**Background**

We build floor-care products for a large appliance manufacturer, which sells them under its own name and reopens our price every year. It wants a round-the-house cleaning robot that vacuums and damp-wipes in one pass, for homes where nobody wants to push a vacuum cleaner each day. The charging dock already exists and is supplied separately.

**Goals**

- Clean hard floors and short carpet, map the rooms, and do so in the dark.
- Suction of at least 2,400 Pa at the sealed fan inlet.
- Hold 0.25 L of dust and 80 ml of water.
- Run 2.5 hours on a charge at the lowest suction on a hard floor, drawing 18 W on average.
- Travel at 0.25 m/s and cross door strips 5 mm high.
- Sweep dust from the floor up to 15 mm beyond its side, along skirting boards.
- Notice a push of 6 N against furniture, from the front or the side, and stop at stairs.
- Stay below 70 dB(A).
- Let the user empty the dust from above, and clear wound hair, without tools.

**Constraints**

- Pass under furniture 110 mm off the floor and between chair legs 400 mm apart, and turn round there with the wiping parts fitted.
- Weigh no more than 4 kg ready to run.
- Use a 14.4 V battery, the voltage of the customer's other cleaners.
- Charge from the existing dock: 19 V and 1 A, through two contacts 82 mm apart that press up from below.
- Household safety to IEC 60335-2-2. Plastics that enclose the battery must be rated UL 94 V-0. Any laser must be Class 1.
- 100,000 a year.
- Factory cost of 85 euros, without dock and packing. Expect to be asked for less each year.

**Design reasoning**

**A body that can turn where it stands**

The chair legs settle the plan. A D-shaped body 350 mm wide with its corners 175 mm ahead of the axle would swing them at √(175² + 175²) = 247 mm, a circle of almost 500 mm. That fails between legs 400 mm apart. A round body 350 mm across turns freely. Its wheels sit 5.5 mm behind the centre. The wiping tank stands out behind, and its cloth swings at a radius of 186.5 mm, which still fits.

Mapping in the dark rules out a camera that needs room light. A bought Class 1 scanner turns in a turret on top. It takes the height to 100 mm, inside the 110 mm allowed.

**What shares the middle**

Dust room, battery, wheels and fan all want the centre. The bin lies between the wheels, directly behind the roller, so dirt travels only a short way up. It has a deep part behind and a shallow shelf in front over the inlet. Its inside is about 57 × 182 × 32 mm plus the shelf, or 0.37 L, of which 0.30 L lies on the dirty side of the filters.

Four 18650 cells in series give 14.4 V and 3.5 Ah, which is 50 Wh. The pack lies flat under the bin, 13 mm behind the axle. Beside the fan it would leave more depth for dust, but its 215 g would sit some 75 mm further back and move the centre of mass rearward by more than 4 mm. The caster in front needs that load. The bin's bay is therefore open over the battery's roof, and the bin clears that roof by 0.5 mm.

Fan, scanner and water all sit at the rear. Two sintered steel weights of about 90 g each, beside the caster, bring the centre of mass an estimated 10 mm ahead of the axle. The caster then carries 34 N × 10 / 114.5 = 3 N. A full tank takes that down to about 2 N.

**Driving over a 5 mm strip**

At the 4 kg limit, I take a tenth of the weight as carpet drag and 2 N for the wet cloth: about 6 N. Each wheel has 0.12 N m on a 35 mm radius, so the pair pushes with 6.9 N. Climbing a 5 mm edge takes about 18 N × 18 mm = 0.32 N m a wheel, and its half of the drag adds 3 N × 30 mm = 0.09 N m: 0.41 N m in all, against a peak of 0.45 N m.

A brushed motor with 0.003 N m drives three moulded spur stages of 53 to 1. After losses that gives the 0.12 N m, at 82 rpm or 0.30 m/s. A bought gearbox would still need an arm to carry it. Here the gear case is the arm, and it pivots about the motor, which serves the price. At peak torque the last mesh carries 0.45 / 0.016 = 28 N. Over 5.2 mm of face at module 0.8 that is about 22 MPa at the tooth root. Acetal and nylon gears alternate, so that no plastic meshes with itself. The case is glass-filled nylon. The axle is headed steel, in a ball bearing and a bronze bush.

A spring pulls the arm with 18 N at a lever of 31 mm and presses the wheel down with 18 × 31.2 / 53.9 = 10.4 N. The wheel can drop 25 mm, and a switch reports it.

**A roller that follows the floor**

A roller fixed to the body would lift off hollows and dig into carpet. This one hangs in a deck pivoted 47 mm ahead of it, free to fall 2.9 mm and rise 4.9 mm. A thin TPE bellows joins the deck to the bin's inlet. The guard stands 4.4 mm off the floor, lower than the strip, so its nose is a 45° ramp. A brushed motor turns the roller at 1,250 rpm through 6.1 to 1.

Two side brushes of 89 mm radius stand 104 mm off the centre line and reach 18 mm past the body's sides. Their arms are TPU, so they fold at a rug's edge. A screw would need a tool, so each hub snaps onto its gearmotor's square shaft: two tongues 0.9 mm thick spring 0.3 mm into a groove and let go at an estimated 15 N.

**Air, and its noise**

Air passes roller, flap, bin, mesh, foam and pleated filter, then the fan, and leaves through the perforated rear wall. The bought blower is rated at 2,700 Pa. Foam gaskets seal the bin, the pleated filter and the fan's inlet, since any leak comes off that figure. The intake duct's seam on the chassis has only a tongue inside it, and still needs a bead of sealant. Rubber grommets carry the fan, and a block of foam sits in the exhaust duct.

**Feeling a push from the front or the side**

The bumper is a full ring with 3 mm of travel. Its two springs push with 2.6 N together at rest and 4.8 N at full travel. Hard stops take the blow, because 3.5 kg at 0.3 m/s carries 0.16 J, far more than the springs can store. A push from the side would slide the ring sideways past its switches, so a V-shaped guide in front turns each millimetre aside into 0.45 mm backward. The guide pins are moulded on the ring that holds the bumper, which is acetal because that rubs less on the chassis than ABS. The turret cap floats on springs above two switches of its own, because it stands higher than the bumper; the push that tips it is still to be worked out.

**Water without a pump**

A pump would meter water exactly, but it adds a motor, hoses, a driver and a wet connector. The price aim decides for three felt wicks that feed a cloth under a flat tank. The tank is two PC mouldings welded together. Two catches hold it, and two pegs take the cloth's drag.

**What 100,000 a year asks of the shapes**

At this volume every rigid plastic piece is injection moulded. Walls are mostly 1.6 to 2.5 mm with about 0.6° of draft, and openings run to an edge where they can, to save slides. Chassis and battery cover are flame-rated ABS. Gaskets, wicks and cloth are die-cut. Motors, scanner, fan, bearings and cells are bought.

**Wires and assembly**

Nearly everything is dropped into the chassis from above: weights, wheel arms and their housings, side gearmotors, deck, ducts, fan and boards. The harness runs round the bin's bay to keyed sockets on the main board, with slack at the arms and the deck. The inner shell closes the stack with four screws from below, and its own leads are plugged in through two hatches. The bumper is lowered over it and held by a ring with twelve screws. Bin, keys, turret, lid and top plate follow, then battery, side brushes and tank.

The user lifts the bin out under the lid. Two latches free the guard, and the roller then slides off its square peg. The side brushes pull off their shafts. The caster's roller pulls out with its axle. The battery lies behind four screws.

**Check against the brief**

- Suction: the blower is rated at 2,700 Pa; to be tested as built.
- Dust: met, 0.30 L on the dirty side of the filters against 0.25 L.
- Water: 17,800 mm² × 4.7 mm = 84 ml, less about 3 ml for the props, wick seats and filler. Only a brimful tank reaches 80 ml, so this is to be tested; if it falls short, the dam must move forward into the dry room ahead of it.
- Run time: met with new cells, 50 Wh / 18 W = 2.8 h; missed once they have lost 10 percent of their capacity. Cells of 3.2 Ah cost less, but would have only 2 percent to lose. With every drive at rated load the robot takes about 68 W and lasts 44 minutes. Worn to 80 percent, as cells commonly are before they are replaced, the cells fall short, with 50 × 0.8 / 18 = 2.2 hours, and the 18 W is still to be measured. The buyer has yet to say whether 2.5 hours is meant for new cells only; if not, the draw must fall to 50 × 0.8 / 2.5 = 16 W.
- Speed: met, 0.30 m/s against 0.25.
- 5 mm strips: the torque has under a tenth in hand; it, tyre grip and the passage of the side brush hubs, 4.4 mm off the floor, and of the tank, only 2 mm off it, are to be tested. Before that, the tank's square edge needs a ramp in front, for strips met aslant, and one behind, for reversing over them.
- Sweeping beyond the side: met, 18 mm against 15.
- 6 N push: springs take 4.8 N from the front; friction, and pushes from the side, are to be tested. From the side, at the widest point, half the push, 3 N, reaches the V, which at a friction of 0.2, with the other half pressing the rear pin against its slot, takes (2.6 + 0.2 × 3) × (0.45 + 0.2) / (1 − 0.45 × 0.2) = 2.3 N before the ring moves back. At the V's end, where the springs push with 3.5 N, it takes 2.9 N. A V of 0.8 mm with ABS pins, at a friction of 0.3, would take 5.1 N from the start. These sums leave out the bumper's own weight, about 3 N, which rubs on the shell: at a friction of 0.3 that is 0.9 N, and about half of it, some 0.5 N, is felt at the V, which then takes 2.8 N at the start and 3.4 N at its end. So the margin is thin at the start and gone before the end, and even there the nearer switch's lever moves only about 1 mm, against 1.8 mm from the front. There, the 0.9 N brings the springs' 4.8 N to 5.7 N. The springs therefore need a lower rate at the same preload, and the shell low-friction pads under the bumper; whether the ring then gives way at 6 N, trips the switches and returns is to be tested.
- Stairs: three sensors look down in front and at the sides; to be tested. None looks down behind, so the robot must reverse only over floor it has just crossed.
- Noise: to be tested.
- Emptying without tools: met, the bin lifts out from above and thumb catches open it.
- Clearing hair without tools: met for the roller, the caster and the side brushes, which pull off by hand; whether the brushes' snaps hold on carpet is to be tested.
- Mapping in the dark: met by the scanner. How well it cleans hard floors and carpet is to be tested.
- Height and width: met, 100 and 350 mm, and it turns with the tank on. Only bristles reach wider.
- Mass: met, an estimated 3.5 kg plus 0.1 kg of water, against 4 kg.
- Battery voltage and dock: met, 14.4 V, and charging plates 82 mm apart. Whether the nose, with only 2 to 3 N on the caster, stays down on the dock's contacts is to be tested. The buyer must first give their force: above about 2.7 N together, or 1.8 N with a full tank, they lift it, and more weight is needed in front.
- Safety: the battery's enclosure is V-0 ABS, whose grade must hold that rating at the cover's thinnest 1.4 mm, and the scanner Class 1; the appliance standard is to be tested.
- Cost: not costed; pieces, bought units and assembly must be added up against the 85 euros before release. Wicks, brushed motors and the gear case that doubles as arm serve it.

Two compromises remain. The wicks keep feeding water while the robot stands still, so the tank must come off after use. That stays open until the buyer says whether users can be asked to do so; otherwise the wicks need a shut-off valve. And 180 g of steel is carried only for balance.

design.py (build123d, millimetres) builds the pieces and their assembly, and ends with product, the parts list, where each made piece names the folder of its shop programs. Its other words: bodies: what moves as one, the first standing still; joins: how the copies of a body hold; joints: a tree, each at 0 in the pose drawn; stops: copies that meet at the end of a range; couples: gears, screws, belts and cables; followers: pushed along until they touch; rolls: how it runs on the floor; springs: their two ends; cables: drawn only; order: each copy with the way it comes from, and how far; show: about six seconds of the product at work; along: threaded on before the wire is fixed; bends: pressed aside as the other moves; limbs: a latch, tab or flap that bends as part of its piece; yearly: how many are made in a year; spec: the ratings, loads, sizes and flows of such a product; drives: what moves each axis. Part 1 of 4:

FILE: design.py
"""Robot vacuum with mop, 350 across. It drives toward -x; its left side is -y."""
import math

from build123d import *


SIDES = (-1, 1)  # left, right
DRAFT, SHUT_OFF = 0.6, 3  # degrees: walls, and steel that shuts on steel
WALL, THIN, LAND = 2.5, 2, 2.8
PILOT, CLEAR, BOSS = 2.4, 3.3, 6  # for 2.9 thread-forming screws
SMALL_PILOT, SMALL_CLEAR = 1.85, 2.6  # for 2.2 thread-forming screws
PIN_GRIP, MOTOR_SEAT = 0.03, 2  # of the gear pins, which their covers keep in; wall under a motor screw, which enters 3


def polar(r, angle, centre=(0, 0)):
    return centre[0] + r * math.cos(math.radians(angle)), centre[1] + r * math.sin(math.radians(angle))


def both(*points):
    """Each point on the left and on the right."""
    return [(x, s * y) for x, y in points for s in SIDES]


def closed(half):
    """An outline from its right half."""
    return [*half, *((x, -y) for x, y in reversed(half))]


# Bumper ring
BODY_R, SKIRT_Z, RIM_Z, BUMPER_WALL = 175, 13, 80, 2.8
BUMP_TRAVEL, BUMP_YAW, BUMP_RAMP = 3, 0.5, 0.45  # a V-shaped guide turns each mm of a knock from the side into 0.45 backward
FLANGE_R, FLANGE_Z = 152, 74.1
RING_R, RING_TOP, RING_SEAT = 156.5, 15.5, 17
RING_SCREW_R, RING_SCREW_ANGLES = 167, [s * a for a in (16, 44, 72, 99, 136, 164) for s in SIDES]
RING_SCREWS = [polar(RING_SCREW_R, a) for a in RING_SCREW_ANGLES]
FRONT_GUIDE, REAR_GUIDE, GUIDE_D = (-163, 0), (160, 0), 5
BUMP_SWAY = math.dist(FRONT_GUIDE, REAR_GUIDE) * math.sin(math.radians(BUMP_YAW))
WINDOW_Z, WINDOW_H, WINDOW_HALF, WINDOW_END, PANE = 46.5, 30, 142, 9.5, 1.5
OVAL_ANGLE, OVAL_Z, OVAL_W, OVAL_H = 118, 45.5, 17, 28
STRIP_TOP, STRIP_HALF, STRIP_T, STRIP_PEGS, STRIP_PEG_Z = 21.5, 141.5, 1.6, (-100, -64, 0, 64, 100), 18.8
VENT_COLUMNS, VENT_STEP, VENT_ROWS, VENT_PITCH, VENT_Z = 50, 1.5, 12, 3.35, 29
VENT_SIZES, VENT_L = (1.2, 1.4, 1.7, 2.3), 7
BUMP_SPRING_Y, BUMP_SPRING_Z, BUMP_SPRING_X, BUMP_SPRING_L, BUMP_SPRING_FREE = 28, 22.5, -148, 19, 22.5
SPRING_YS = [s * BUMP_SPRING_Y for s in SIDES]
BUMP_SWITCH_R, BUMP_SWITCH_ANGLES = 162.9, (210, 150)

# Top plate, lid, keys
PLATE_R, PLATE_Z, TOP_Z = 166, 76.5, 79
HOOKS, HOOK_W, HOOK_Z = both((-135, 35), (-80, 120), (44, 135), (66, 90), (122, 75)), 8, 68.5
LID_HALF, LID_R, LID_GAP, LID_Z = 54.5, 109, 1, 75.5
LID_PIVOT, LID_OPEN, LID_PIN, LID_ARMS, LID_NECK = (-64, 75), 100, 4, (14, 32), (9.8, 14.2)  # gooseneck hinges
LID_TAIL, LID_STOP = 17.5, (5.5, -16.6)  # the tails' reach, and where they meet the shell, from the pivot
PAD_W, PAD_L, PAD_T = 20, 41, 1.2
LATCH = (50.5, -45)
KEY_X, KEY_Y, KEY_W, KEY_L, KEY_TRAVEL = -111.5, 16, 8.4, 31.5, 0.25
KEY_FLANGE, LAMP_Y = (75, 76.1), 9

# Laser turret
TURRET = (114.5, 0)
CAP_R, CAP_Z, CAP_TOP, CAP_TRAVEL = 44.5, 89.5, 100, 1.7
COLLAR_R, HEAD_R, HEAD_TOP, LENS_Z = 45.5, 34.5, 95.5, 84.5
CAP_POSTS, POST_D, POST_L, POST_Z = [polar(38.5, a) for a in (55, 125, 235, 305)], 2, 22, 73.5
CAP_GUIDES = [polar(42, a) for a in (70, 145, 215, 290)]
CAP_SWITCH, CAP_SWITCH_SEAT, TURRET_FLOOR = (72, 0), 67.2, 70.5  # the front switch feels a press from above
TIP_SWITCH, TIP_SWITCH_SEAT = (153.5, 0), 67  # the rear switch feels a knock from ahead, which tips the cap back
CAP_HEEL, CAP_TIP = (66.5, PLATE_Z), 1.34  # the front lugs' edge, about which it tips so many degrees
LASER_EARS, LASER_SEAT, LASER_MOTOR = both((-40.5, 40), (23.5, 48)), 64, (-6.5, -52)

# Chassis and inner shell
FLOOR_Z, FLOOR_TOP, BELLY_FLAT, BELLY_R = 11, 13.5, 144, 152.5
LEDGE_R, LEDGE_Z, LEDGE_TOP, SEAT_Z = 160, 16, 18.5, 21
GRIP, GRIP_R = (156, 0), 42
SHELL_Z, SHELL_TOP, SHELL_SCREWS, TOWER_TOP = 71.5, 74, both((-130, 63), (86, 116)), 52.5
RECESS_Z, STEP_Z, BAY_Z, BAY_FLOOR_T = 67, 58, 36, 1.6  # floors of the bin bay
BAY_FRONT, BAY_STEP, BAY_REAR, BAY_HALF = -43, -17, 44.4, 93
CLIFFS, CLIFF_L, CLIFF_W = ((148, 180), (154, 240), (154, 120)), 20, 9
CLIFF_TOP, CLIFF_EAR = 24.5, 16.5
HATCHES = [(-123, -99, -76, -44), (-93, -66, 40, 67)]  # the shell's own leads are plugged in through these
CONTACTS, CONTACT_L, CONTACT_W, CONTACT_T, CONTACT_Z = both((-122.5, 41)), 20, 16, 0.4, 10
CONTACT_TAB, CONTACT_BEND = (6.2, 8), 0.4
WEIGHTS, WEIGHT_SIZE, WEIGHT_HOLES = both((-103, 40)), (34, 25, 16), [(-8, 0), (8, 0)]
SPEAKER, SPEAKER_D, BIN_SENSOR = (114, -58), 28, (-35, 48)
WALL_SENSOR_R, WALL_SENSOR_SEAT, WALL_SENSOR_EAR = 163, 56.5, 11
WALL_SENSOR_SCREW = polar(WALL_SENSOR_R - WALL_SENSOR_EAR, OVAL_ANGLE)

# Battery and its cover
COVER_OUTLINE = closed([(-4.5, 99), (20, 104), (74, 104), (95, 88)])
COVER_SCREWS, COVER_DISC = both((7, 91), (82, 80)), (38, 0)
PACK_X, PACK_W, PACK_L, PACK_H, PACK_ROOF = 18.5, 38, 134, 19, 33.5
PACK_PLUG, PLUG_PITCH, SOCKET_FOOT, SOCKET_TOP, PLUG_FOOT = (27, -99), 3, 27, 44, 20

# Wheel modules
AXLE, WHEEL_D, TYRE_W, TYRE_Y, RIM_D, TREAD_BLOCKS = (5.5, 35), 70, 17, 118, 60, 24
CASE_Y, CASE_R, CASE_DEPTH, CASE_WALL, SLEEVE_D, TRUNNION_D = 129, (14, 19.8), 12.8, 1.8, 28.6, 8
PINION_TEETH, GEAR_SHIFT = 12, 0.3
WHEEL_STAGES = ((0.5, 46), (0.6, 50), (0.8, 40))  # module and teeth of each wheel: 53 to 1
FIRST_X, SECOND_X, ARM_L = (sum(m * (PINION_TEETH + z) / 2 for m, z in WHEEL_STAGES[:k]) for k in (1, 2, 3))
ARM_TILT, ARM_DROP, LEVER_W = 2, 27.5, 6
ARM_PIVOT = polar(-ARM_L, ARM_TILT, AXLE)
LEVER_ANGLE = 90 + ARM_DROP / 2
CASE_SCREWS, GEAR_PIN, GEAR_PIN_L = both((21.5, 14.3), (43.5, 16.6)), 2.5, 16
WHEEL_MOTOR_HOLES = both((0, 8.5))
WELL = [(-39, 108.3), (44.5, 108.3), (44.5, 131), (26, 131), (26, 146), (-39, 146)]
HOUSING = [(-65.4, 105.8), (47, 105.8), (47, 133.5), (28.5, 133.5), (28.5, 148.6), (-65.4, 148.6)]
HOUSING_SCREWS, HOUSING_TOP = [(-70, 109), (51.5, 112), (35, 138.5)], 58
ARM_SPRING_Y, ARM_SPRING_END, ARM_SPRING_Z = 137.5, 16, 64.3
BRACE_L, BRACE_W, BRACE_H = 12, 9, 4.5  # ties the spring's anchor to the housing's rear wall
DROP_SWITCH = (-32.6, 126.8)
AXLE_AF, AXLE_SEAT, AXLE_END_D, BUSH_D, BUSH_L, BUSH_Z = 6.5, 6, 4, 8, 4, 11.4
SECOND_GEAR_ROOM = 31.6  # the bush's seat is relieved for the second gear's teeth

# Caster
CASTER, CASTER_R, CASTER_ROOF, TRAIL, CASTER_D, CASTER_W, STEM_D = (-117, 0), 24.5, 31, 8, 26, 21, 4
CASTER_RIM = CASTER_W - 0.8  # only the hub rubs on the fork
STEM_HEAD, STEM_GROOVE = CASTER_ROOF - 4, CASTER_ROOF + 7.2
CASTER_AXLE, CASTER_AXLE_D, CASTER_AXLE_L, CASTER_THROAT = (TRAIL, CASTER_D / 2), 3, 30, 2.55

# Side brushes
BRUSHES, BRUSH_R, BRUSH_ANGLE, SLEEVE_R = both((-97, 104)), 89, 173, 25
GEARMOTOR_EARS = [polar(20.5, a) for a in (95, 180, 265)]

# Brush deck
ROLLER, CORE_D, CORE_HALF, CORE_LEFT, VEE = (-48, 20.2), 24, 80, 74, 6
ROLLER_R, PEG_W, PEG_END, PEG_PLAY = ROLLER[1], 8.6, 67, 0.2
END_CAP_HALF, END_CAP_TOP, END_CAP_LIP = 12.7, 12.5, 2.2
HOOD_R, DECK_Z, DECK_END, DECK_PIVOT, DECK_ARM_Y = 21.5, 6.2, 81, (-95, 22), 56
DECK_SAG, DECK_LIFT = 3.5, 6  # degrees below and above where the roller meets the floor
DECK_CLAMPS, CLAMP_PITCH = both((DECK_PIVOT[0], DECK_ARM_Y + 7)), 12.4
MOUTH, MOUTH_TOP, SPIGOT = (-41, -27, -32, 32), 45, 1.6
ROLLER_MODULE, ROLLER_TEETH, TRAIN_ANGLE = 0.6, (14, 52, 23, 38), 128  # 6.1 to 1
IDLER = polar(ROLLER_MODULE * sum(ROLLER_TEETH[2:]) / 2, TRAIN_ANGLE)
ROLLER_MOTOR = polar(ROLLER_MODULE * sum(ROLLER_TEETH) / 2, TRAIN_ANGLE)
ROLLER_MOTOR_HOLES = [polar(8, TRAIN_ANGLE + s * 90, ROLLER_MOTOR) for s in SIDES]
BOX_DEPTH, BOX_WALL = 9.9, 1.6
BOX_MOUNTS, BOX_SCREWS = [(-25, -3), (25.5, -6), (20.5, 17)], [(-32, 19.5), (-8, 34.2), (14.9, 3.4)]
GUARD_FRONT, GUARD_REAR, GUARD_HALF, GUARD_Z = -75.5, -9, 93, 4.4
GUARD_RAMP, GUARD_LEDGE = 3.8, DECK_Z + 4  # the nose rides up a sill on a ramp of 45 degrees
OPENING, WIRE_Y, WIRE_D, GUARD_HOOK_Y = (-67, -33, -82.5, 82.5), 30, 1, 45
SLIDER_X, SLIDER_Y, SLIDER_TRAVEL, SLIDER_SCREW_Y, SLIDER_TAIL = -16, 49, 4, 67, 19.4

# Bin and air path
BIN_Z, BIN_STEP_Z, BIN_TOP, BIN_WALL, BIN_PLAY = BAY_Z, 60.2, 70, 1.6, 0.6
COVER_Z, BIN_CATCHES = BIN_TOP + 1.4, both((BAY_FRONT + BIN_PLAY, 54))
CATCH_ROOT, CATCH_END, CATCH_W, CATCH_REACH, CATCH_BEND = 34, 66, 8, 11.6, 3.6
COVER_OUT, COVER_HINGE, HINGE_YS, HINGE_LUG, HINGE_PIN = 2.8, (49, BIN_TOP), (-62, 62), 8, (2, 16)
BIN_RIBS = [(BAY_STEP + BIN_PLAY - 0.1, BAY_Z - 1, 60), (BAY_FRONT + BIN_PLAY, STEP_Z - 1, 76)]  # face, foot and y
FLAP_ROOT, FLAP_T, FLAP_HALF, FLAP_OPEN = BAY_FRONT + BIN_PLAY + BIN_WALL + 1.3, 0.6, MOUTH[3] + 1.2, 35
FILTER_HALF, FILTER_RIM, FILTER_X, OUTLET = 50, 3, (21.9, 23.9, 27.9, 39.3), (43.5, 59.5, -31, 31)
FAN, FAN_R, FAN_Z, DUCT_TOP = (92, 64), 38, 34, 32
FAN_EARS = [polar(43, a) for a in (5, 125, 245)]
INTAKE = [(48, -38), (62, -38), (62, -5), (119, 35), (119, 80), (104, 93), (76, 91), (48, 60)]
INTAKE_SCREWS, INTAKE_FACE = [(55, -42.5), (98, 97.5), (98, 14.5)], 45.7
EXHAUST_X, EXHAUST_Y, EXHAUST_TOP, EXHAUST_SCREWS = 131, (-40, 54), 58, [(138, -44.5), (134, 58)]

# Water tank
TANK_CENTRE, TANK_R, TANK_Z, TANK_SEAM, TANK_TOP, TANK_WALL = (16, 0), 175.5, 2, 4, 10.5, 1.8
TANK_FRONT = closed([(10, 96), (46, 97), (62, 186), (200, 186)])
DAM_X, CATCH, FILLER, WICKS = 100, (66, 122), (138, 92), [(118, 0), *both((118, 70))]
TANK_PEGS, TANK_PEG_D, TANK_PEG_TOP = both((70, 111)), 6, 15
TANK_SLOT_R, TANK_SLOT_ANGLE = (166, 175), 49.5
TAPES, TAPE_W, TAPE_L = [(30, 0), (150, 0), *both((82, 75))], 20, 90

# Coil springs: outside diameter and wire
ARM_SPRING, BUMP_SPRING, CAP_SPRING, SLIDER_SPRING = (8, 0.9), (6, 0.5), (4.6, 0.35), (4, 0.4)

# Boards and harness
CABLE_RESTS, CABLE_REST_Z = both((-18, 101), (8, 101)), 56.4
COMBS = [(-75, [(-103, 2.6), (-99, 2.2)], 61), (45, [(-103, 2.6), (-99, 2.2)], 61), (-70, [(90, 2.4)], 64.5)]  # x, y and width of each slot, foot
BOARD_Z, BOARD_T = 43.5, 1.6
BOARD_OUTLINE = [(-146, -35), (-118, -58), (-118, -87), (-92, -87), (-92, -28), (-68, -28), (-68, 82), (-118, 82), (-118, 58), (-146, 35)]
BOARD_SCREWS = [*both((-109, 76), (-140, 24)), (-99, 0), (-82, 42)]
SENSOR_R, SENSOR_SPAN = (153, 163.8), 50
SENSOR_SCREWS = [polar(157, 180 + s * a) for a in (22, 38) for s in SIDES]
# The middles of the main board's keyed sockets; their pins stand in rows along y
SOCKETS = {"battery": (-98, -79.8), "laser": (-106, -64), "cap": (-106, -53.5), "speaker": (-106, -45), "roller": (-97, -39), "dock": (-112, 46.5),
           "fan": (-79, 72), "bin": (-79.5, 54), "wall": (-72, 54), "front cliff": (-141.5, -13), "front sensors": (-141.5, 5),
           "left wheel": (-96.5, -56), "right wheel": (-96.5, 72),
           **{f"{hand} {name}": (x, s * y) for hand, s in zip(("left", "right"), SIDES)
              for name, (x, y) in {"brush": (-113.5, 66.5), "drop": (-113.5, 58), "cliff": (-120, 46.5), "bump": (-128, 40.5)}.items()}}
SOCKET_PITCH, SIGNAL_PITCH = {"battery": 3.96, "fan": 2.5, "roller": 2.5}, 2  # JST VH and XH; the others are JST PH
SENSOR_SOCKET = (158.4, 168)  # radius and angle


# ---- Sketches ----

def circle(d, at=(0, 0)):
    return Face(Wire.make_circle(d / 2, Plane((*at, 0))))


def circles(d, places):
    return [circle(d, at) for at in places]


def upward(face):
    return face if face.normal_at().Z > 0 else -face


def polygon(points, r=0):
    area = sum(a[0] * b[1] - b[0] * a[1] for a, b in zip(points, [*points[1:], points[0]]))
    face = Face(Wire.make_polygon(points if area > 0 else points[::-1]))
    return face.fillet_2d(r, face.vertices()) if r else face


def rect(x0, x1, y0, y1, r=0):
    return polygon([(x0, y0), (x1, y0), (x1, y1), (x0, y1)], r)


def oblong(at, w, h, r=0):
    return rect(at[0] - w / 2, at[0] + w / 2, at[1] - h / 2, at[1] + h / 2, r)


def hull(a, ra, b, rb):
    """Two circles and their outer tangents."""
    way = math.degrees(math.atan2(b[1] - a[1], b[0] - a[0]))
    side = math.degrees(math.acos((ra - rb) / math.dist(a, b)))
    p, q, r, s = polar(ra, way - side, a), polar(rb, way - side, b), polar(rb, way + side, b), polar(ra, way + side, a)
    return Face(Wire([Edge.make_line(p, q), Edge.make_three_point_arc(q, polar(rb, way, b), r),
                      Edge.make_line(r, s), Edge.make_three_point_arc(s, polar(-ra, way, a), p)]))


def slot(a, b, w):
    return hull(a, w / 2, b, w / 2)


def sector(r0, r1, a0, a1):
    arc = lambda r, a, b: Edge.make_three_point_arc(polar(r, a), polar(r, (a + b) / 2), polar(r, b))
    return Face(Wire([arc(r1, a0, a1), Edge.make_line(polar(r1, a1), polar(r0, a1)), arc(r0, a1, a0), Edge.make_line(polar(r0, a0), polar(r1, a0))]))


def merged(first, *more, less=(), within=None):
    """One outline from several."""
    shape = Sketch([first]) + list(more) if more else Sketch([first])
    shape = shape - list(less) if less else shape
    shape = shape.intersect(within) if within else shape
    return upward(max(shape.faces(), key=lambda f: f.area))


def grown(face, by):
    return upward(Face(face.outer_wire().offset_2d(by, Kind.INTERSECTION)))


def flipped(points, side):
    return [(x, side * y) for x, y in points]


def shifted(points, by):
    return [(x + by[0], y + by[1]) for x, y in points]


def radial(r, angle, z=0):
    """A place at that radius, its x pointing outward."""
    return Location((*polar(r, angle), z), (0, 0, angle))


def gear(module, teeth, shift=0, gap_first=False):
    """Involute teeth, 20 degrees, each 0.12 module thinner for backlash."""
    pressure, pitch = math.radians(20), module * teeth / 2
    base, tip, root = pitch * math.cos(pressure), pitch + module * (1 + shift), pitch - module * (1.25 - shift)
    involute = lambda a: math.tan(a) - a
    half = lambda r: math.degrees((math.pi / 2 + 2 * shift * math.tan(pressure) - 0.12) / teeth + involute(pressure) - involute(math.acos(min(base / r, 1))))
    foot = max(base, root)
    radii, edges = (foot, (foot + tip) / 2, tip), []
    for k in range(teeth):
        at = (k + gap_first / 2) * 360 / teeth
        rise, fall = [polar(r, at - half(r)) for r in radii], [polar(r, at + half(r)) for r in radii[::-1]]
        start, end = polar(root, at - half(foot)), polar(root, at + half(foot))
        edges += [Edge.make_three_point_arc(*rise), Edge.make_line(rise[2], fall[0]), Edge.make_three_point_arc(*fall),
                  Edge.make_line(end, polar(root, at + 360 / teeth - half(foot)))]
        if foot > root:
            edges += [Edge.make_line(start, rise[0]), Edge.make_line(fall[2], end)]
    return upward(Face(Wire(edges)))


# ---- Features ----

ALONG_X = Plane((0, 0, 0), (0, 1, 0), (1, 0, 0))  # sketch in y and z, height along +x
ALONG_Y = Plane((0, 0, 0), (1, 0, 0), (0, -1, 0))  # sketch in x and z, height along -y


def prisms(sketch, start, end, taper=DRAFT, on=Plane.XY):
    """Extrusions that have the sketch's size at start and narrow toward end."""
    solids = []
    for face in sketch if isinstance(sketch, list) else [sketch]:
        solid = Solid.extrude(upward(face).moved(Pos(0, 0, start)), (0, 0, end - start))
        if taper:
            walls = [f for f in solid.faces() if abs(f.normal_at().Z) < 0.5]
            solid = solid.draft(walls, Plane((0, 0, start), z_dir=(0, 0, end - start)), taper)
        solids.append(solid.moved(on.location))
    return solids


def pad(sketch, start, end, taper=DRAFT, on=Plane.XY):
    add(prisms(sketch, start, end, taper, on))


def pocket(sketch, start, end, taper=DRAFT, on=Plane.XY):
    add(prisms(sketch, start, end, taper, on), mode=Mode.SUBTRACT)


def holes(d, places, start, end, on=Plane.XY):
    pocket(circles(d, places), start, end, 0, on)


def pilots(d, places, mouth, end, on=Plane.XY):
    """Cored holes that narrow from their mouth."""
    pocket(circles(d, places), mouth, end, DRAFT, on)


def round_seat(d, at, foot, end, lead):
    """A bearing's seat or journal: a straight land at its foot, then a lead-in of so many degrees."""
    land = foot + math.copysign(LAND, end - foot)
    return turned([(0, foot), (d / 2, foot), (d / 2, land), (d / 2 + abs(end - land) * math.tan(math.radians(lead)), end), (0, end)], at)


def bearing_seat(d, at, foot, end):
    """A bore that holds a bearing on six crush ribs."""
    remove(round_seat(d + 0.3, at, foot, end, 2))
    pad(circles(1.2, [polar(d / 2 + 0.55, a, at) for a in range(0, 360, 60)]), foot, foot + 4, 0)


def turned(profile, at=(0, 0)):
    """A profile of radii and heights, revolved."""
    return Solid.revolve(Face(Wire.make_polygon([(r, 0, z) for r, z in profile])), 360, Axis.Z).moved(Pos(*at))


def remove(solids):
    add(solids, mode=Mode.SUBTRACT)


def lean(height):
    return height * math.tan(math.radians(DRAFT))


def swung(point, pivot, angle):
    """Where a point comes to when it turns about the pivot."""
    way = math.degrees(math.atan2(point[1] - pivot[1], point[0] - pivot[0]))
    return polar(math.dist(point, pivot), way + angle, pivot)


# ---- Bumper ----

def skin(z):
    """The bumper's outer radius at that height."""
    return BODY_R - lean(RIM_Z - z)


def skin_layer(inner, outer):
    return turned([(skin(0) + inner, 0), (skin(0) + outer, 0), (BODY_R + outer, RIM_Z), (BODY_R + inner, RIM_Z)])


def window_prism(inset):
    """The front window's outline, drawn along x with its draft."""
    def outline(x, more):
        a, b, y = WINDOW_END - inset / 2 + more, WINDOW_H / 2 - inset + more, WINDOW_HALF - WINDOW_END - inset / 2
        ends = [Edge.make_ellipse(b, a, Plane((x, s * y, WINDOW_Z), (0, 0, s), (-1, 0, 0)), 0, 180) for s in SIDES]
        return Wire([*ends, *(Edge.make_line((x, -y, WINDOW_Z + s * b), (x, y, WINDOW_Z + s * b)) for s in SIDES)])
    return Solid.make_loft([outline(-90, 0), outline(-180, lean(90))], ruled=True)


def oval(more):
    return slot((0, OVAL_Z - (OVAL_H - OVAL_W) / 2), (0, OVAL_Z + (OVAL_H - OVAL_W) / 2), OVAL_W + 2 * more)


def vents():
    """The diameter and inner end of each perforation. They fade toward the field's edge, and run along x."""
    field = []
    for column in range(VENT_COLUMNS):
        angle = (column - (VENT_COLUMNS - 1) / 2) * VENT_STEP
        for row in range(VENT_ROWS):
            edge = min(column, VENT_COLUMNS - 1 - column, row, VENT_ROWS - 1 - row, 3)
            field.append((VENT_SIZES[edge], Plane((*polar(BODY_R, angle, (-5.5, 0)), VENT_Z + row * VENT_PITCH), z_dir=(1, 0, 0))))
    return field


def make_bumper(under=0, perforated=True):
    """For the side cores of the mould: how far the window stays under size, and whether the perforations are there."""
    inner = lambda z: skin(z) - BUMPER_WALL
    with BuildPart() as bumper:
        add(turned([(skin(SKIRT_Z), SKIRT_Z), (skin(RIM_Z - 0.4), RIM_Z - 0.4), (BODY_R - 0.4, RIM_Z),
                    (BODY_R - 2.3, RIM_Z), (skin(FLANGE_Z) - 2.3, FLANGE_Z),
                    (inner(FLANGE_Z), FLANGE_Z), (inner(RING_SEAT), RING_SEAT), (inner(RING_SEAT) + 0.1, SKIRT_Z)]))
        boss = merged(circle(5.2), rect(0, 5.5, -0.9, 0.9))
        pad([boss.moved(radial(RING_SCREW_R, a)) for a in RING_SCREW_ANGLES], RING_SEAT, RING_SEAT + 8)
        holes(SMALL_PILOT, RING_SCREWS, RING_SEAT, RING_SEAT + 8)
        seat_x = BUMP_SPRING_X - BUMP_SPRING_L  # spring seats
        seats = [merged(oblong((seat_x, y), 7, 9.6), less=[rect(seat_x, seat_x + 5, y - 3.3, y + 3.3)], within=circle(2 * BODY_R - 5))
                 for y in SPRING_YS]
        pad(seats, RING_SEAT, BUMP_SPRING_Z + 3.5)
        remove(window_prism(under).intersect(skin_layer(-PANE, 2)))  # rebate for the pane
        remove(window_prism(3 + under))
        side = Plane(radial(0, OVAL_ANGLE) * ALONG_X.location)
        pocket(oval(2.6), BODY_R + 0.5, BODY_R - 2.1, 45, side)  # wall sensor's bevelled opening
        pocket(oval(0), BODY_R - 2.1, BODY_R - 4, 32, side)
        holes(2.5, [(y, STRIP_PEG_Z) for y in STRIP_PEGS], -180, -130, ALONG_X)
        if perforated:
            remove([Solid.make_cylinder(d / 2, VENT_L, start) for d, start in vents()])
    return bumper.part


def make_bumper_flange():
    """The floor of the groove round the top plate; the bumper rides on it. A welded ring of its own."""
    with BuildPart() as flange:
        pad(circle(2 * skin(FLANGE_Z) - 4.6), FLANGE_Z, FLANGE_Z + THIN, 0)
        pocket(merged(circle(2 * FLANGE_R), circle(2 * COLLAR_R + 5, TURRET)), FLANGE_Z, FLANGE_Z + THIN, 0)
    return flange.part


def make_front_window():
    with BuildPart() as pane:
        add(window_prism(0.1))
        add(skin_layer(-PANE, 0), mode=Mode.INTERSECT)
    return pane.part


def make_side_window():
    with BuildPart() as pane:
        pad(oval(-1), 0, 1.2, 0)
        pad(oval(1.2), 0, -1.2, 0)
    return pane.part


def make_rub_strip():
    with BuildPart() as strip:
        outline = [(STRIP_HALF, SKIRT_Z), (STRIP_HALF, SKIRT_Z + 3), (STRIP_HALF - 5, STRIP_TOP)]
        pad(polygon([*outline, *((-y, z) for y, z in outline[::-1])]), -180, -90, 0, ALONG_X)
        add(turned([(skin(z) + out, z) for out, z in ((0.02, SKIRT_Z), (STRIP_T, SKIRT_Z), (STRIP_T, STRIP_TOP - 0.8),
                                                      (STRIP_T - 0.8, STRIP_TOP), (0.02, STRIP_TOP))]), mode=Mode.INTERSECT)
        for y in STRIP_PEGS:  # pegs with barbs behind the wall, the middle one plain
            x, back = -math.sqrt(skin(STRIP_PEG_Z) ** 2 - y ** 2), -math.sqrt((skin(STRIP_PEG_Z) - BUMPER_WALL) ** 2 - (abs(y) + 1.6) ** 2)
            pad(circle(2.55, (y, STRIP_PEG_Z)), x - 1, back if y else back - 0.5, 0, ALONG_X)
            if y:
                pad(circle(3.2, (y, STRIP_PEG_Z)), back, back + 1.4, 25, ALONG_X)
    return strip.part


def belly(more):
    """The plan of the chassis' belly, with its bulges at the brushes and cliff sensors."""
    cliffs = [oblong((0, 0), CLIFF_W + 3 + 2 * more, CLIFF_L + 3 + 2 * more, 3 + more).moved(radial(*c)) for c in CLIFFS]
    return merged(circle(2 * (BELLY_R + more)), *circles(34 + 2 * more, BRUSHES), *cliffs)


def make_retaining_ring():
    with BuildPart() as ring:
        pad(circle(2 * skin(SKIRT_Z) - 7.4), SKIRT_Z, RING_TOP, 0)
        pocket([belly(RING_R - BELLY_R), *round_cliffs(12.4, 7.7)], SKIRT_Z, RING_TOP, 0)
        pad(circles(7, RING_SCREWS), RING_TOP, RING_SEAT, 0)
        pad(circles(GUIDE_D, [FRONT_GUIDE, REAR_GUIDE]), RING_TOP, LEDGE_TOP, 0)  # guide pins
        holes(5, RING_SCREWS, SKIRT_Z, SKIRT_Z + THIN)
        holes(3, RING_SCREWS, SKIRT_Z, RING_SEAT)
    return ring.part


# ---- Top plate, lid, keys, turret ----

def lid_outline(more):
    return merged(rect(-LID_HALF - more, LID_HALF + more, -LID_R - 5, LID_R + 5), within=circle(2 * (LID_R + more)))


def make_top_plate():
    with BuildPart() as plate:
        add(turned([(0, PLATE_Z), (PLATE_R, PLATE_Z), (PLATE_R - 0.05, TOP_Z - 0.5), (PLATE_R - 0.5, TOP_Z), (0, TOP_Z)]))
        reach = KEY_Y + KEY_L / 2 - KEY_W / 2
        pocket([lid_outline(LID_GAP), circle(2 * COLLAR_R + 1, TURRET), slot((KEY_X, -reach), (KEY_X, reach), KEY_W + 0.5)], PLATE_Z, TOP_Z, 0)
        pocket(slot((KEY_X, -reach - 3.5), (KEY_X, reach + 3.5), KEY_W + 1.4), TOP_Z, TOP_Z - 1.2, 15)  # scoop at the keys' ends
        pocket([rect(LID_PIVOT[0] - 2.2, LID_PIVOT[0] + 2.2, s * (LID_ARMS[0] - 1), s * (LID_ARMS[1] + 6)) for s in SIDES],
               PLATE_Z, LID_PIVOT[1] + LID_PIN / 2 + 0.2, 0)  # room for the lid's pins
        for x, y in HOOKS:  # snap hooks
            s = math.copysign(1, y)
            hook = [(-1.4, PLATE_Z), (0, PLATE_Z), (0, HOOK_Z), (0.6, HOOK_Z), (0.6, HOOK_Z - 0.6), (-0.4, HOOK_Z - 2.6), (-1.25, HOOK_Z - 2.6)]
            add(prisms(polygon([(y + s * u, z) for u, z in hook]), x - HOOK_W / 2, x + HOOK_W / 2, 0,
                       ALONG_X)[0].intersect(prisms(oblong((x, y), HOOK_W, 6), PLATE_Z, HOOK_Z - 3)[0]))
    return plate.part


def make_lid():
    middle, rib = sum(LID_ARMS) / 2, lambda y, w: oblong((0, y), 2 * LID_HALF - 2, w)
    stop = [swung((LID_STOP[0], z), (0, 0), -LID_OPEN) for z in (LID_STOP[1], -12)]
    tail = polygon([(0, 1.2), (0.1 - LID_TAIL, 1.2), *stop, (0, -2.9)])  # meets a step in the shell when the lid is open
    neck = merged(sector(*LID_NECK, -175, 11), tail).moved(Pos(*LID_PIVOT))
    with BuildPart() as lid:
        pad(lid_outline(0), LID_Z, TOP_Z)
        pocket(lid_outline(-1.6), LID_Z, PLATE_Z, 0)
        pad([*(rib(s * y, w) for y, w in ((middle, 1.6), (76, 1.2)) for s in SIDES), circle(7.4, LATCH)], LID_Z, PLATE_Z, 0)  # ribs and the strike's seat
        pad([oblong((0, 0), PAD_W + 4, PAD_L + 4, 11), rect(1 - LID_HALF, -35, -LID_ARMS[1] - 4, LID_ARMS[1] + 4)], LID_Z, PLATE_Z, 0)
        for s in SIDES:  # hinges
            pad(neck, s * LID_ARMS[0], s * LID_ARMS[1], 0, ALONG_Y)
            pad(circle(LID_PIN, LID_PIVOT), s * LID_ARMS[0], s * (LID_ARMS[1] + 5), 0, ALONG_Y)
        pocket(oblong((0, 0), PAD_W + 0.6, PAD_L + 0.6, 9.3), TOP_Z, TOP_Z - PAD_T, 0)
    return lid.part


def make_lid_pad():
    with BuildPart() as insert:
        pad(oblong((0, 0), PAD_W, PAD_L, 9), 0, PAD_T, 2)
    return insert.part


KEY_FOOT = BOARD_Z + BOARD_T + 5  # top of the key switch


def make_key():
    """The right key about its stem; the left one is the same, turned round."""
    outline = merged(slot((0, -KEY_L), (0, KEY_L / 2 - KEY_W / 2), KEY_W), within=oblong((0, 0), 20, KEY_L))
    with BuildPart() as key:
        pad(outline, KEY_FLANGE[1], TOP_Z + 0.4, 0)
        fillet(key.faces().sort_by(Axis.Z)[-1].edges(), 1.4)
        pad(rect(-KEY_W / 2 - 1.5, KEY_W / 2 + 1.5, -KEY_L / 2, KEY_L / 2 + 1, 0.5), *KEY_FLANGE, 0)  # flange
        pocket([oblong((0, y), 5, 9, 1) for y in (-8.5, 8.5)], KEY_FLANGE[0], PLATE_Z + 1, 0)
        pad(circle(3.8), KEY_FLANGE[0], KEY_FOOT)  # stem
    return key.part


def cap_window():
    return slot((-9, CAP_Z + 4.8), (9, CAP_Z + 4.8), 6.6)


def make_turret_cap():
    ceiling = CAP_TOP - THIN
    with BuildPart() as cap:
        pad(circle(2 * CAP_R), CAP_Z, CAP_TOP)
        fillet(cap.faces().sort_by(Axis.Z)[-1].edges(), 0.6)
        pocket(circle(2 * CAP_R - 4), CAP_Z, ceiling)
        pad([oblong((-CAP_R + 4.5, y), 2, 2.8) for y in (-2.8, 2.8)], ceiling, CAP_Z + 1)  # shades in the front opening
        pad(circles(4.8, CAP_POSTS), ceiling, CAP_Z)
        pilots(POST_D + 0.2, CAP_POSTS, CAP_Z, POST_Z + POST_L)
        remove(prisms(cap_window(), -CAP_R - 1, -CAP_R + 6, 1, ALONG_X)[0].cut(*prisms(circle(2 * CAP_R - 4.6), CAP_Z, CAP_TOP, 0)))
    return cap.part


def make_turret_post():
    with BuildPart() as post:
        pad(circle(POST_D), 0, POST_L, 0)
    return post.part


def make_turret_collar():
    with BuildPart() as collar:
        pad(circle(2 * COLLAR_R), PLATE_Z, TOP_Z, 0)
        pad([sector(COLLAR_R - 2, COLLAR_R + 3.5, a - 6, a + 6) for a in (90, 162, 198, 270)], PLATE_Z - 1.6, PLATE_Z, 0)  # lugs under the plate
        pad(circles(4.8, CAP_POSTS), PLATE_Z, TURRET_FLOOR + CAP_TRAVEL)  # also the lower stop
        pad(circles(3, CAP_GUIDES), PLATE_Z, TURRET_FLOOR - 0.6)
        holes(2 * HEAD_R + 3, [(0, 0)], PLATE_Z - 5, TOP_Z)
        pilots(POST_D + 0.2, CAP_POSTS, TOP_Z, POST_Z)
    return collar.part


# ---- Water tank ----

def tank_outline():
    face = merged(polygon(TANK_FRONT), within=circle(2 * TANK_R, TANK_CENTRE))
    face = face.fillet_2d(22, [v for v in face.vertices() if abs(v.Y) > 150])
    return upward(face.fillet_2d(7, [v for v in face.vertices() if abs(v.Y) < 100 and v.X < 50]))


def tape(at):
    return oblong(at, TAPE_W, TAPE_L)


def make_tank_base():
    with BuildPart() as base:
        pad(tank_outline(), TANK_Z, TANK_SEAM, 0)
        pocket([rect(50, DAM_X, s * (CATCH[1] - 3), s * 157.5) for s in SIDES], TANK_SEAM, TANK_SEAM - 0.3, 0)  # the catches swing clear
        pad([oblong(at, 2, 8) for at in both((DAM_X + 4.1, 100))] + [oblong((14.95, 0), 2, 40), oblong((186.2, 0), 2, 8)],
            TANK_SEAM, TANK_SEAM + 1.5, 0)  # locate the top
        pocket([grown(tape(at), 0.2) for at in TAPES], TANK_Z, TANK_Z + 0.8, 0)
        pad(circles(11, WICKS), TANK_SEAM, TANK_SEAM + 1, 0)
        pocket([oblong(at, 12, 2) for at in WICKS], TANK_SEAM + 1, TANK_SEAM, 0)  # the last of the water reaches the wicks
        holes(7.9, WICKS, TANK_Z, TANK_SEAM + 1)
    return base.part


def filler_outline(more):
    return slot(FILLER, polar(30, -52, FILLER), 17 + 2 * more)


def catch_windows(less=0):
    x, y = CATCH
    return [rect(x - 4.5 + less, x + 4.5 - less, s * (y + 1.2), s * (y + 4.2 - less)) for s in SIDES]


def make_tank_top():
    x, y = CATCH
    ceiling, corners = TANK_TOP - TANK_WALL, [rect(40, DAM_X + 3, s * (y - 3.5), s * 180) for s in SIDES]
    body = merged(grown(tank_outline(), -2), less=corners)
    room = merged(grown(tank_outline(), -2 - TANK_WALL), less=[grown(c, TANK_WALL) for c in corners])
    buttons = [polygon(flipped([(58, y - 1.2), (88, y - 1.2), (88, 152), (80, 149.5), (77, 156), (61, 148)], s), 1) for s in SIDES]
    with BuildPart() as top:
        pad(body, TANK_SEAM, TANK_TOP, 1)
        pocket([merged(room, within=rect(DAM_X + 3, 200, -180, 180)), merged(room, within=rect(0, DAM_X + 3 - TANK_WALL, -180, 180))],
               TANK_SEAM, ceiling, 1)
        pad(circles(2.5, [(165, 0), (138, 0), *both((140, 45), (165, 45), (116, 112))]) + [rect(13, DAM_X + 2, s * 55, s * 56.2) for s in SIDES],
            ceiling, TANK_SEAM, 1)  # props
        pad(filler_outline(TANK_WALL), ceiling, ceiling - 1.6, 0)
        pocket(filler_outline(0), TANK_TOP, TANK_TOP - 1.6, 0)
        holes(11, [FILLER], TANK_SEAM, TANK_TOP)
        pad(buttons + [rect(86, DAM_X + 4, s * (y - 1.2), s * (y + 1.2)) for s in SIDES], TANK_SEAM, TANK_TOP, 1)  # catches on their spring arms
        pocket([polygon(flipped([(60.5, y + 1.2), (86, y + 1.2), (86, 149), (78.8, 147), (76, 153), (63, 146.6)], s)) for s in SIDES],
               TANK_SEAM, ceiling, 1)
        pad([polygon(flipped([(91, y + 4), (DAM_X + 4, y + 4), (DAM_X + 4, 149), (99, 151), (97, 143), (91, 143)], s)) for s in SIDES],
            ceiling, TANK_TOP, 0)  # roofs of the finger pockets
        pocket(catch_windows(), TANK_TOP, ceiling, 0)
        for s in SIDES:
            hook = [(-1, TANK_TOP), (1.2, TANK_TOP), (1.2, FLOOR_TOP + 0.1), (2, FLOOR_TOP + 0.1),
                    (2, FLOOR_TOP + 0.7), (0.4, FLOOR_TOP + 2.9), (-0.85, FLOOR_TOP + 2.9)]
            add(prisms(polygon([(s * (y + u), z) for u, z in hook]), x - 4, x + 4, 0,
                       ALONG_X)[0].intersect(prisms(oblong((x, s * y), 8, 6), TANK_TOP, LEDGE_TOP, 1)[0]))
        ovals = [((52, v), 44, 15) for v in (-66, 0, 66)] + [((27, v), 14, 7) for v in (-56, 0, 56)]
        pad([slot((u, v - (l - w) / 2), (u, v + (l - w) / 2), w) for (u, v), l, w in ovals], TANK_TOP, FLOOR_Z, 0)  # rims that bear on the underside
        pocket([slot((u, v - (l - w) / 2), (u, v + (l - w) / 2), w - 4) for (u, v), l, w in ovals], FLOOR_Z, TANK_TOP - 0.5, 0)
        pocket([slot(*(polar(r, s * TANK_SLOT_ANGLE) for r in TANK_SLOT_R), 4) for s in SIDES], TANK_TOP, TANK_TOP - 0.6, 5)
        r, tip = TANK_PEG_D / 2, TANK_PEG_TOP  # pegs take the mop's drag and knocks from the side off the catches
        add([turned([(0, TANK_TOP), (r, TANK_TOP), (r - 0.04, tip - 0.8), (r - 0.7, tip), (0, tip)], at) for at in TANK_PEGS])
        pilots(TANK_PEG_D - 3.2, TANK_PEGS, ceiling, tip - 1.6)
    return top.part


def make_filler_plug():
    with BuildPart() as plug:
        pad(filler_outline(-0.5), TANK_TOP - 1.6, TANK_TOP - 0.1, 0)
        neck = TANK_TOP - TANK_WALL - 1.6
        pad(circle(11.6, FILLER), TANK_TOP - 1.6, neck, 0)
        pad(circle(12.4, FILLER), neck, neck - 1.6, 30)  # barb
        holes(7.5, [FILLER], neck - 1.6, TANK_TOP - 1.6)
        holes(1.3, [FILLER], TANK_TOP - 1.6, TANK_TOP)  # lets air in as the water leaves
    return plug.part


def make_wick():
    with BuildPart() as wick:
        pad(circle(9), 0, 3, 0)
    return wick.part


def make_cloth():
    with BuildPart() as cloth:
        pad(grown(tank_outline(), 0.5), 0, TANK_Z, 0)
    return cloth.part


def make_tape():
    with BuildPart() as strip:
        pad(tape((0, 0)), 0, 0.4, 0)
    return strip.part


# ---- Chassis, shell, battery cover ----

def switch_place(angle):
    """A bumper switch lies flat, its lever outward."""
    return radial(BUMP_SWITCH_R, angle, LEDGE_TOP + 1) * Rot(0, 0, -90)


SWITCH_PINS, SWITCH_PEG = [(-3.25, 0), (3.25, 0)], 1.9  # for the 2 mm holes of a 13 x 6 microswitch
GEARMOTOR_PLACES = [Location((x, y, SEAT_Z), (0, 0, math.degrees(math.atan2(y, x)))) for x, y in BRUSHES]
GEARMOTOR_SCREWS = [tuple((place * Pos(*ear)).position)[:2] for place in GEARMOTOR_PLACES for ear in GEARMOTOR_EARS]
CLAMP_SCREWS = [(x + dx, y) for x, y in DECK_CLAMPS for dx in (-CLAMP_PITCH / 2, CLAMP_PITCH / 2)]
CLAMP_SEAT = DECK_PIVOT[1] + 2.7
COVER_SEAT = FLOOR_Z + THIN
FAN_POSTS = shifted(FAN_EARS, FAN)
# Ribs on the floor, from end to end
FLOOR_RIBS = [flipped(ends, s) for s in SIDES for ends in (
    (HOUSING_SCREWS[1], SHELL_SCREWS[3]), (SHELL_SCREWS[3], (111, 103)), (SHELL_SCREWS[1], BOARD_SCREWS[1]),
    (SHELL_SCREWS[1], BOARD_SCREWS[3]), (SHELL_SCREWS[1], (-145.6, 58.8)),
    (BOARD_SCREWS[1], (-109, 24.5)), ((30, 71.3), (30, 106.8)))]
FLOOR_RIBS += [((39, -58), (99, -58)), ((61, -20), (118, -20)), (COVER_SCREWS[2], SHELL_SCREWS[2]),
               (COVER_SCREWS[2], (82, 10)), (COVER_SCREWS[2], (128, -80)), (SHELL_SCREWS[3], INTAKE_SCREWS[1])]


def cover_outline():
    return polygon(COVER_OUTLINE, 4)


def exhaust_outline():
    return merged(rect(EXHAUST_X, 170, *EXHAUST_Y, 3), within=circle(2 * LEDGE_R - 6))


def exhaust_room():
    return rect(EXHAUST_X + THIN, 175, EXHAUST_Y[0] + THIN, EXHAUST_Y[1] - THIN)


def chassis_windows():
    """Openings under the spring spigots."""
    return prisms([rect(BUMP_SPRING_X - 6.5, BUMP_SPRING_X - 0.05, y - 2.6, y + 2.6) for y in SPRING_YS], FLOOR_Z - 1, BUMP_SPRING_Z - 1.4, 0)

def arm_reliefs():
    """Ramps on which the wheel arms swing clear of the floor's edge."""
    x, top = ARM_PIVOT[0], LEDGE_TOP + 0.3
    ramp = polygon([(x - 7, top), (x + 4.4, FLOOR_Z + 1.2), (x + 4.5, FLOOR_Z), (x + 11, FLOOR_Z), (x + 11, top)])
    return [prisms(ramp, s * (CASE_Y - 1), s * (CASE_Y + 15.3), 0,
                   ALONG_Y)[0].intersect(prisms(rect(-70, 0, -s * (CASE_Y - 1), -s * (CASE_Y + 15.3)), top, FLOOR_Z)[0]).solid() for s in SIDES]


CLIFF_PLACES = [radial(r, a) * Rot(0, 0, 180 * (a > 180)) for r, a in CLIFFS]
CLIFF_SCREWS = [tuple((place * Pos(0, CLIFF_EAR)).position)[:2] for place in CLIFF_PLACES]
WEIGHT_SCREWS = [at for place in WEIGHTS for at in shifted(WEIGHT_HOLES, place)]
SWITCH_SEATS = [radial(BUMP_SWITCH_R, a) * Rot(0, 0, -90) for a in BUMP_SWITCH_ANGLES]
FLOOR_SCREWS = [*INTAKE_SCREWS, *EXHAUST_SCREWS, *GEARMOTOR_SCREWS, *WEIGHT_SCREWS]
MODULE_SCREWS = [p for s in SIDES for p in flipped(HOUSING_SCREWS, s)]


def round_cliffs(more, r):
    """Outlines that much larger than the cliff sensors."""
    return [oblong((0, 0), CLIFF_W + more, CLIFF_L + more, r).moved(place) for place in CLIFF_PLACES]


def floor_fittings():
    """The posts, curbs and ribs that stand on the chassis' floor."""
    pivot_z, intake, spout = ARM_PIVOT[1], polygon(INTAKE, 4), FAN[1] - FAN_R
    modules = [polygon(flipped(HOUSING, s), 3) for s in SIDES]
    webs = [(dx, s * dy) for s in SIDES for dx, dy in ((5, 0), (-5, 0), (0, -5.6))]
    module_bosses = [merged(circle(BOSS, at), slot(at, shifted([at], web)[0], 1.6)) for at, web in zip(MODULE_SCREWS, webs)]
    duct_curbs = [merged(grown(intake, 0.2), less=[grown(intake, -2.5)]), merged(exhaust_outline(), less=[exhaust_room()])]
    saddles = [oblong((x, y - math.copysign(1.7, y)), 12, 3.6) for x, y in DECK_CLAMPS]
    x = BUMP_SPRING_X
    spring_walls = [merged(rect(x, x + THIN, y - 4, y + 4), rect(x, x + 4, y + 2.6 * s, y + 4 * s)) for s, y in zip(SIDES, SPRING_YS)]
    return [
        *prisms([merged(m, less=[grown(m, -2.3)]) for m in modules], FLOOR_TOP, pivot_z),  # curbs of the wheel housings
        *prisms(module_bosses, FLOOR_TOP, pivot_z),
        *prisms(circles(BOSS, FLOOR_SCREWS), FLOOR_TOP, SEAT_Z),
        *prisms(duct_curbs, FLOOR_TOP, SEAT_Z),
        *prisms(merged(grown(intake, -THIN), less=[grown(intake, -THIN - 1.2)]), FLOOR_TOP, SEAT_Z + 2),  # a tongue inside the intake duct
        *prisms(rect(EXHAUST_X, EXHAUST_X + THIN, spout, spout + 24), SEAT_Z, FAN_Z - 0.3),  # closes the exhaust duct under the fan's spout
        *prisms(circles(BOSS, FAN_POSTS), FLOOR_TOP, DUCT_TOP),
        *prisms(circles(4.65, FAN_POSTS), DUCT_TOP, DUCT_TOP + 5.6),  # carry the grommets
        *prisms(circles(BOSS, BOARD_SCREWS + SENSOR_SCREWS), FLOOR_TOP, BOARD_Z),
        *prisms(circles(3.6, both((KEY_X, KEY_Y))), FLOOR_TOP, BOARD_Z),  # prop the board under the keys
        *prisms(circles(BOSS, CLAMP_SCREWS) + saddles, FLOOR_TOP, CLAMP_SEAT),  # the deck's pivots
        *prisms(merged(circle(SPEAKER_D + 3.6, SPEAKER), less=[circle(SPEAKER_D + 0.2, SPEAKER)]), FLOOR_TOP, FLOOR_TOP + 3, 0),
        *prisms(round_cliffs(3.6, 3.2), FLOOR_TOP, SEAT_Z),
        *prisms(circles(5.2, CLIFF_SCREWS), FLOOR_TOP, CLIFF_TOP - THIN),
        *prisms(spring_walls, FLOOR_TOP, BUMP_SPRING_Z + 3.5),
        *prisms([oblong(at, 2.2, 8) for at in CABLE_RESTS], FLOOR_TOP, CABLE_REST_Z),  # the harness lies on these
        *prisms([oblong((x, y + math.copysign(4.5, y)), 2, 4) for x, y in CABLE_RESTS], FLOOR_TOP, pivot_z),
        *prisms([slot(*ends, 1.5) for ends in FLOOR_RIBS], FLOOR_TOP, SEAT_Z - 0.5)]


def pack_rooms():
    """The battery's room, and the niche in which a finger reaches its plug."""
    return oblong((PACK_X, 0), PACK_W + 0.8, PACK_L + 6, 2), rect(PACK_PLUG[0] - 10, PACK_PLUG[0] + 10, PACK_PLUG[1] - 3.7, -PACK_L / 2, 2)


def make_chassis():
    wells = [polygon(flipped(WELL, s), 1.5) for s in SIDES]
    deck_bay = polygon(closed([(GUARD_FRONT - 1.2, GUARD_HALF - 6.5), (GUARD_FRONT + 5.5, GUARD_HALF + 1), (GUARD_REAR + 2, GUARD_HALF + 1)]))
    pack, niche = pack_rooms()
    pack_ribs = [rect(x - 0.8, x + 0.8, s * (PACK_L / 2 + 0.25), s * PACK_L) for x in (PACK_X - 10, PACK_X + 10) for s in SIDES]
    stop = lambda plan, gap: merged(plan, within=circle(2 * (skin(LEDGE_Z) - BUMPER_WALL - gap)))  # these take a knock, not the switches
    tabs = [stop(rect(-175, -152, -14, 14), BUMP_TRAVEL + 0.1), rect(152, 167.4, -10, 10, 2),
            *(stop(oblong((0, 0), 16, 14).moved(seat), 2.75) for seat in SWITCH_SEATS)]
    rear_end, sway = shifted([REAR_GUIDE], (BUMP_TRAVEL, 0))[0], BUMP_SWAY + 0.2
    rear_guide = merged(slot(REAR_GUIDE, rear_end, GUIDE_D + 0.3), within=rect(REAR_GUIDE[0] - GUIDE_D / 2, rear_end[0] + GUIDE_D / 2, -3, 3))
    vee = polygon(shifted([(0, 0), *closed([(BUMP_RAMP * sway, sway), (BUMP_TRAVEL + 0.1, sway)])], FRONT_GUIDE))  # where the front pin may go
    front_guide = upward(Face(vee.outer_wire().offset_2d(GUIDE_D / 2 + 0.1, Kind.ARC)))
    peg_seats = [slot((x, y - 0.7), (x, y + 0.7), TANK_PEG_D + 0.3) if y < 0 else circle(TANK_PEG_D + 0.3, (x, y)) for x, y in TANK_PEGS]
    bevel = turned([(BELLY_FLAT, FLOOR_Z), (BELLY_R, FLOOR_Z + THIN), (BELLY_R + 10, FLOOR_Z + THIN), (BELLY_R + 10, 0), (BELLY_FLAT, 0)])
    inner_bevel = bevel.moved(Pos(0, 0, WALL)).cut(*prisms(circles(40, BRUSHES) + round_cliffs(6.6, 0), 0, LEDGE_TOP, 0))
    hollow = prisms(merged(belly(-WALL), less=[circle(2 * (GRIP_R + WALL), GRIP)]), LEDGE_TOP, FLOOR_TOP)[0]
    under = prisms(circle(400), 0, LEDGE_Z,
                   0)[0].cut(*prisms(belly(-1), FLOOR_TOP - 1, LEDGE_Z, 0)).fuse(*prisms(circle(2 * GRIP_R + 2, GRIP), 0, LEDGE_Z, 0))
    with BuildPart() as chassis:
        # A tray with a bevelled belly, a finger grip at the rear and a ledge for the shell
        pad(merged(circle(2 * LEDGE_R), *tabs, *circles(BOSS + 2, SENSOR_SCREWS)), LEDGE_Z, LEDGE_TOP, 0)
        pad(merged(belly(0), less=[circle(2 * GRIP_R, GRIP)]), LEDGE_Z, FLOOR_Z)
        remove(hollow.cut(inner_bevel))
        remove(bevel.cut(*prisms(circles(33, BRUSHES) + round_cliffs(2, 2), FLOOR_TOP, FLOOR_Z - 1, 1)))
        pad([oblong((x + 2, y), 25, 30, 3) for x, y in CONTACTS], FLOOR_Z, CONTACT_Z + CONTACT_T, 30)  # ramps of the charging plates
        # What stands on the floor
        pad(grown(cover_outline(), THIN), FLOOR_TOP, COVER_SEAT + WALL, 0)
        pad([grown(pack, THIN), grown(niche, THIN)], FLOOR_TOP, PACK_ROOF + THIN)
        pad(circles(12, COVER_SCREWS), FLOOR_TOP, COVER_SEAT + 3 + THIN)
        pad(circles(BOSS, COVER_SCREWS), FLOOR_TOP, COVER_SEAT + 13)
        pad(circle(2 * CASTER_R + 2 * WALL, CASTER), FLOOR_TOP, CASTER_ROOF + WALL)
        pad(circle(9, CASTER), CASTER_ROOF, CASTER_ROOF + 7)
        pad(circles(11, SHELL_SCREWS), FLOOR_TOP, TOWER_TOP)
        pad([grown(seat, 1.6) for seat in peg_seats], FLOOR_TOP, TANK_PEG_TOP + 0.5 + THIN)
        pad([oblong((BELLY_R - 3, 0), 3, 8).rotate(Axis.Z, math.degrees(math.atan2(y, x))) for x, y in SHELL_SCREWS],
            FLOOR_TOP, LEDGE_TOP, 0)  # the towers join the belly's wall
        pad(grown(deck_bay, THIN), FLOOR_TOP, LEDGE_Z, 0)
        add([piece for solid in floor_fittings() for piece in solid.cut(under).solids()])
        # Seats of the bumper's switches and springs, and the slots that guide it
        pad([oblong((0, 1), 13, 6.6).moved(seat) for seat in SWITCH_SEATS], LEDGE_TOP, LEDGE_TOP + 1, 0)
        pad([circle(SWITCH_PEG, at).moved(seat) for seat in SWITCH_SEATS for at in SWITCH_PINS], LEDGE_TOP + 1, LEDGE_TOP + 4, 0)
        pad([rect(BUMP_SPRING_X - 5, BUMP_SPRING_X + 1, y - 1.8, y + 1.8) for y in SPRING_YS], BUMP_SPRING_Z - 1.4, BUMP_SPRING_Z + 1.4, 0)
        pocket([rear_guide, front_guide], LEDGE_Z, LEDGE_TOP, 0)
        # Wells and recesses of the underside
        pocket([*wells, deck_bay], FLOOR_Z, LEDGE_TOP)
        pocket(grown(cover_outline(), 0.4), FLOOR_Z, COVER_SEAT, 0)
        pocket([merged(pack, less=pack_ribs), niche], COVER_SEAT, PACK_ROOF)
        pocket(oblong(PACK_PLUG, 13, 5.7), PACK_ROOF, PACK_ROOF + THIN, 0)
        pocket(circles(9.6, COVER_SCREWS), COVER_SEAT, COVER_SEAT + 3, 0)
        pocket(circle(2 * CASTER_R, CASTER), FLOOR_Z, CASTER_ROOF)
        pocket(circles(6.8, SHELL_SCREWS), FLOOR_Z, TOWER_TOP - WALL)
        pocket(peg_seats, FLOOR_Z, TANK_PEG_TOP + 0.5)  # locate the tank: a hole and a slot
        dish = [(17, FLOOR_Z), (20, FLOOR_Z + 1), (26, FLOOR_Z + 1), (29, FLOOR_Z), (29, FLOOR_Z - 1), (17, FLOOR_Z - 1)]
        remove([turned(dish, at) for at in BRUSHES])
        pocket(round_cliffs(0.2, 1.5), FLOOR_TOP, CASTER_ROOF + 3, -DRAFT)
        pocket(round_cliffs(-2, 1), FLOOR_Z, FLOOR_TOP, 0)
        tab_slots = [(x, y + s * (CONTACT_L - CONTACT_T) / 2) for x, y in CONTACTS for s in SIDES]
        pocket([oblong(at, CONTACT_TAB[0] + 0.2, CONTACT_T + 2 * CONTACT_BEND) for at in tab_slots], CONTACT_Z, FLOOR_TOP, 0)
        pocket([rect(CATCH[0] - 4.2, CATCH[0] + 4.2, s * (CATCH[1] - 2.4), s * (CATCH[1] + 1.3)) for s in SIDES], FLOOR_Z, FLOOR_TOP, 0)  # for the tank's catches
        remove(chassis_windows() + arm_reliefs())
        # Saddles of the wheel arms and the deck
        for s in SIDES:
            remove(housing_notches(s))
            holes(5.3, [DECK_PIVOT], s * (DECK_ARM_Y + 2), s * (DECK_ARM_Y + 9), ALONG_Y)
        pocket([oblong(at, 5.3, 8) for at in DECK_CLAMPS], DECK_PIVOT[1], CLAMP_SEAT, 0)
        # Holes
        pilots(PILOT, FLOOR_SCREWS, SEAT_Z, FLOOR_TOP - 0.5)
        pilots(PILOT, CLAMP_SCREWS, CLAMP_SEAT, FLOOR_TOP)
        pilots(PILOT, MODULE_SCREWS, ARM_PIVOT[1], LEDGE_Z)
        pilots(SMALL_PILOT, FAN_POSTS, DUCT_TOP + 5.6, DUCT_TOP - 3)
        pilots(PILOT, [at for at in BOARD_SCREWS if at[1]] + SENSOR_SCREWS, BOARD_Z, BOARD_Z - 19)
        pilots(PILOT, [at for at in BOARD_SCREWS if not at[1]], BOARD_Z, CASTER_ROOF + 1.5)  # over the caster
        pilots(PILOT, COVER_SCREWS, COVER_SEAT + 3, COVER_SEAT + 11.5)
        pilots(SMALL_PILOT, CLIFF_SCREWS, CLIFF_TOP - THIN, LEDGE_Z + 1.3)
        holes(CLEAR, SHELL_SCREWS, TOWER_TOP - WALL, TOWER_TOP)
        pilots(STEM_D + 0.3, [CASTER], CASTER_ROOF, CASTER_ROOF + 7)
        holes(9, BRUSHES, FLOOR_Z, FLOOR_TOP)
        holes(THIN, [SPEAKER, *(polar(6, a, SPEAKER) for a in range(0, 360, 60))], FLOOR_Z, FLOOR_TOP)
    return chassis.part


def shell_notches():
    """Openings that run up from the skirt's foot: behind the window, before the vents, and the bin's outlet."""
    skirt = prisms([sector(150, 170, 105, 255), sector(150, 170, -39, 39)], LEDGE_TOP - 1, EXHAUST_TOP + 1, SHUT_OFF)
    return skirt + prisms(rect(BAY_REAR - 3.5, BAY_REAR + 5, -42, 42), BAY_Z - 3, RECESS_Z - THIN, SHUT_OFF)


def tip_switch_room():
    return prisms(rect(TIP_SWITCH[0] - 8, TIP_SWITCH[0] + 3, -6.5, 6.5), TIP_SWITCH_SEAT, SHELL_TOP, -DRAFT)


DECK_STOP_Z = swung(ROLLER, DECK_PIVOT, DECK_LIFT)[1] + HOOD_R + THIN
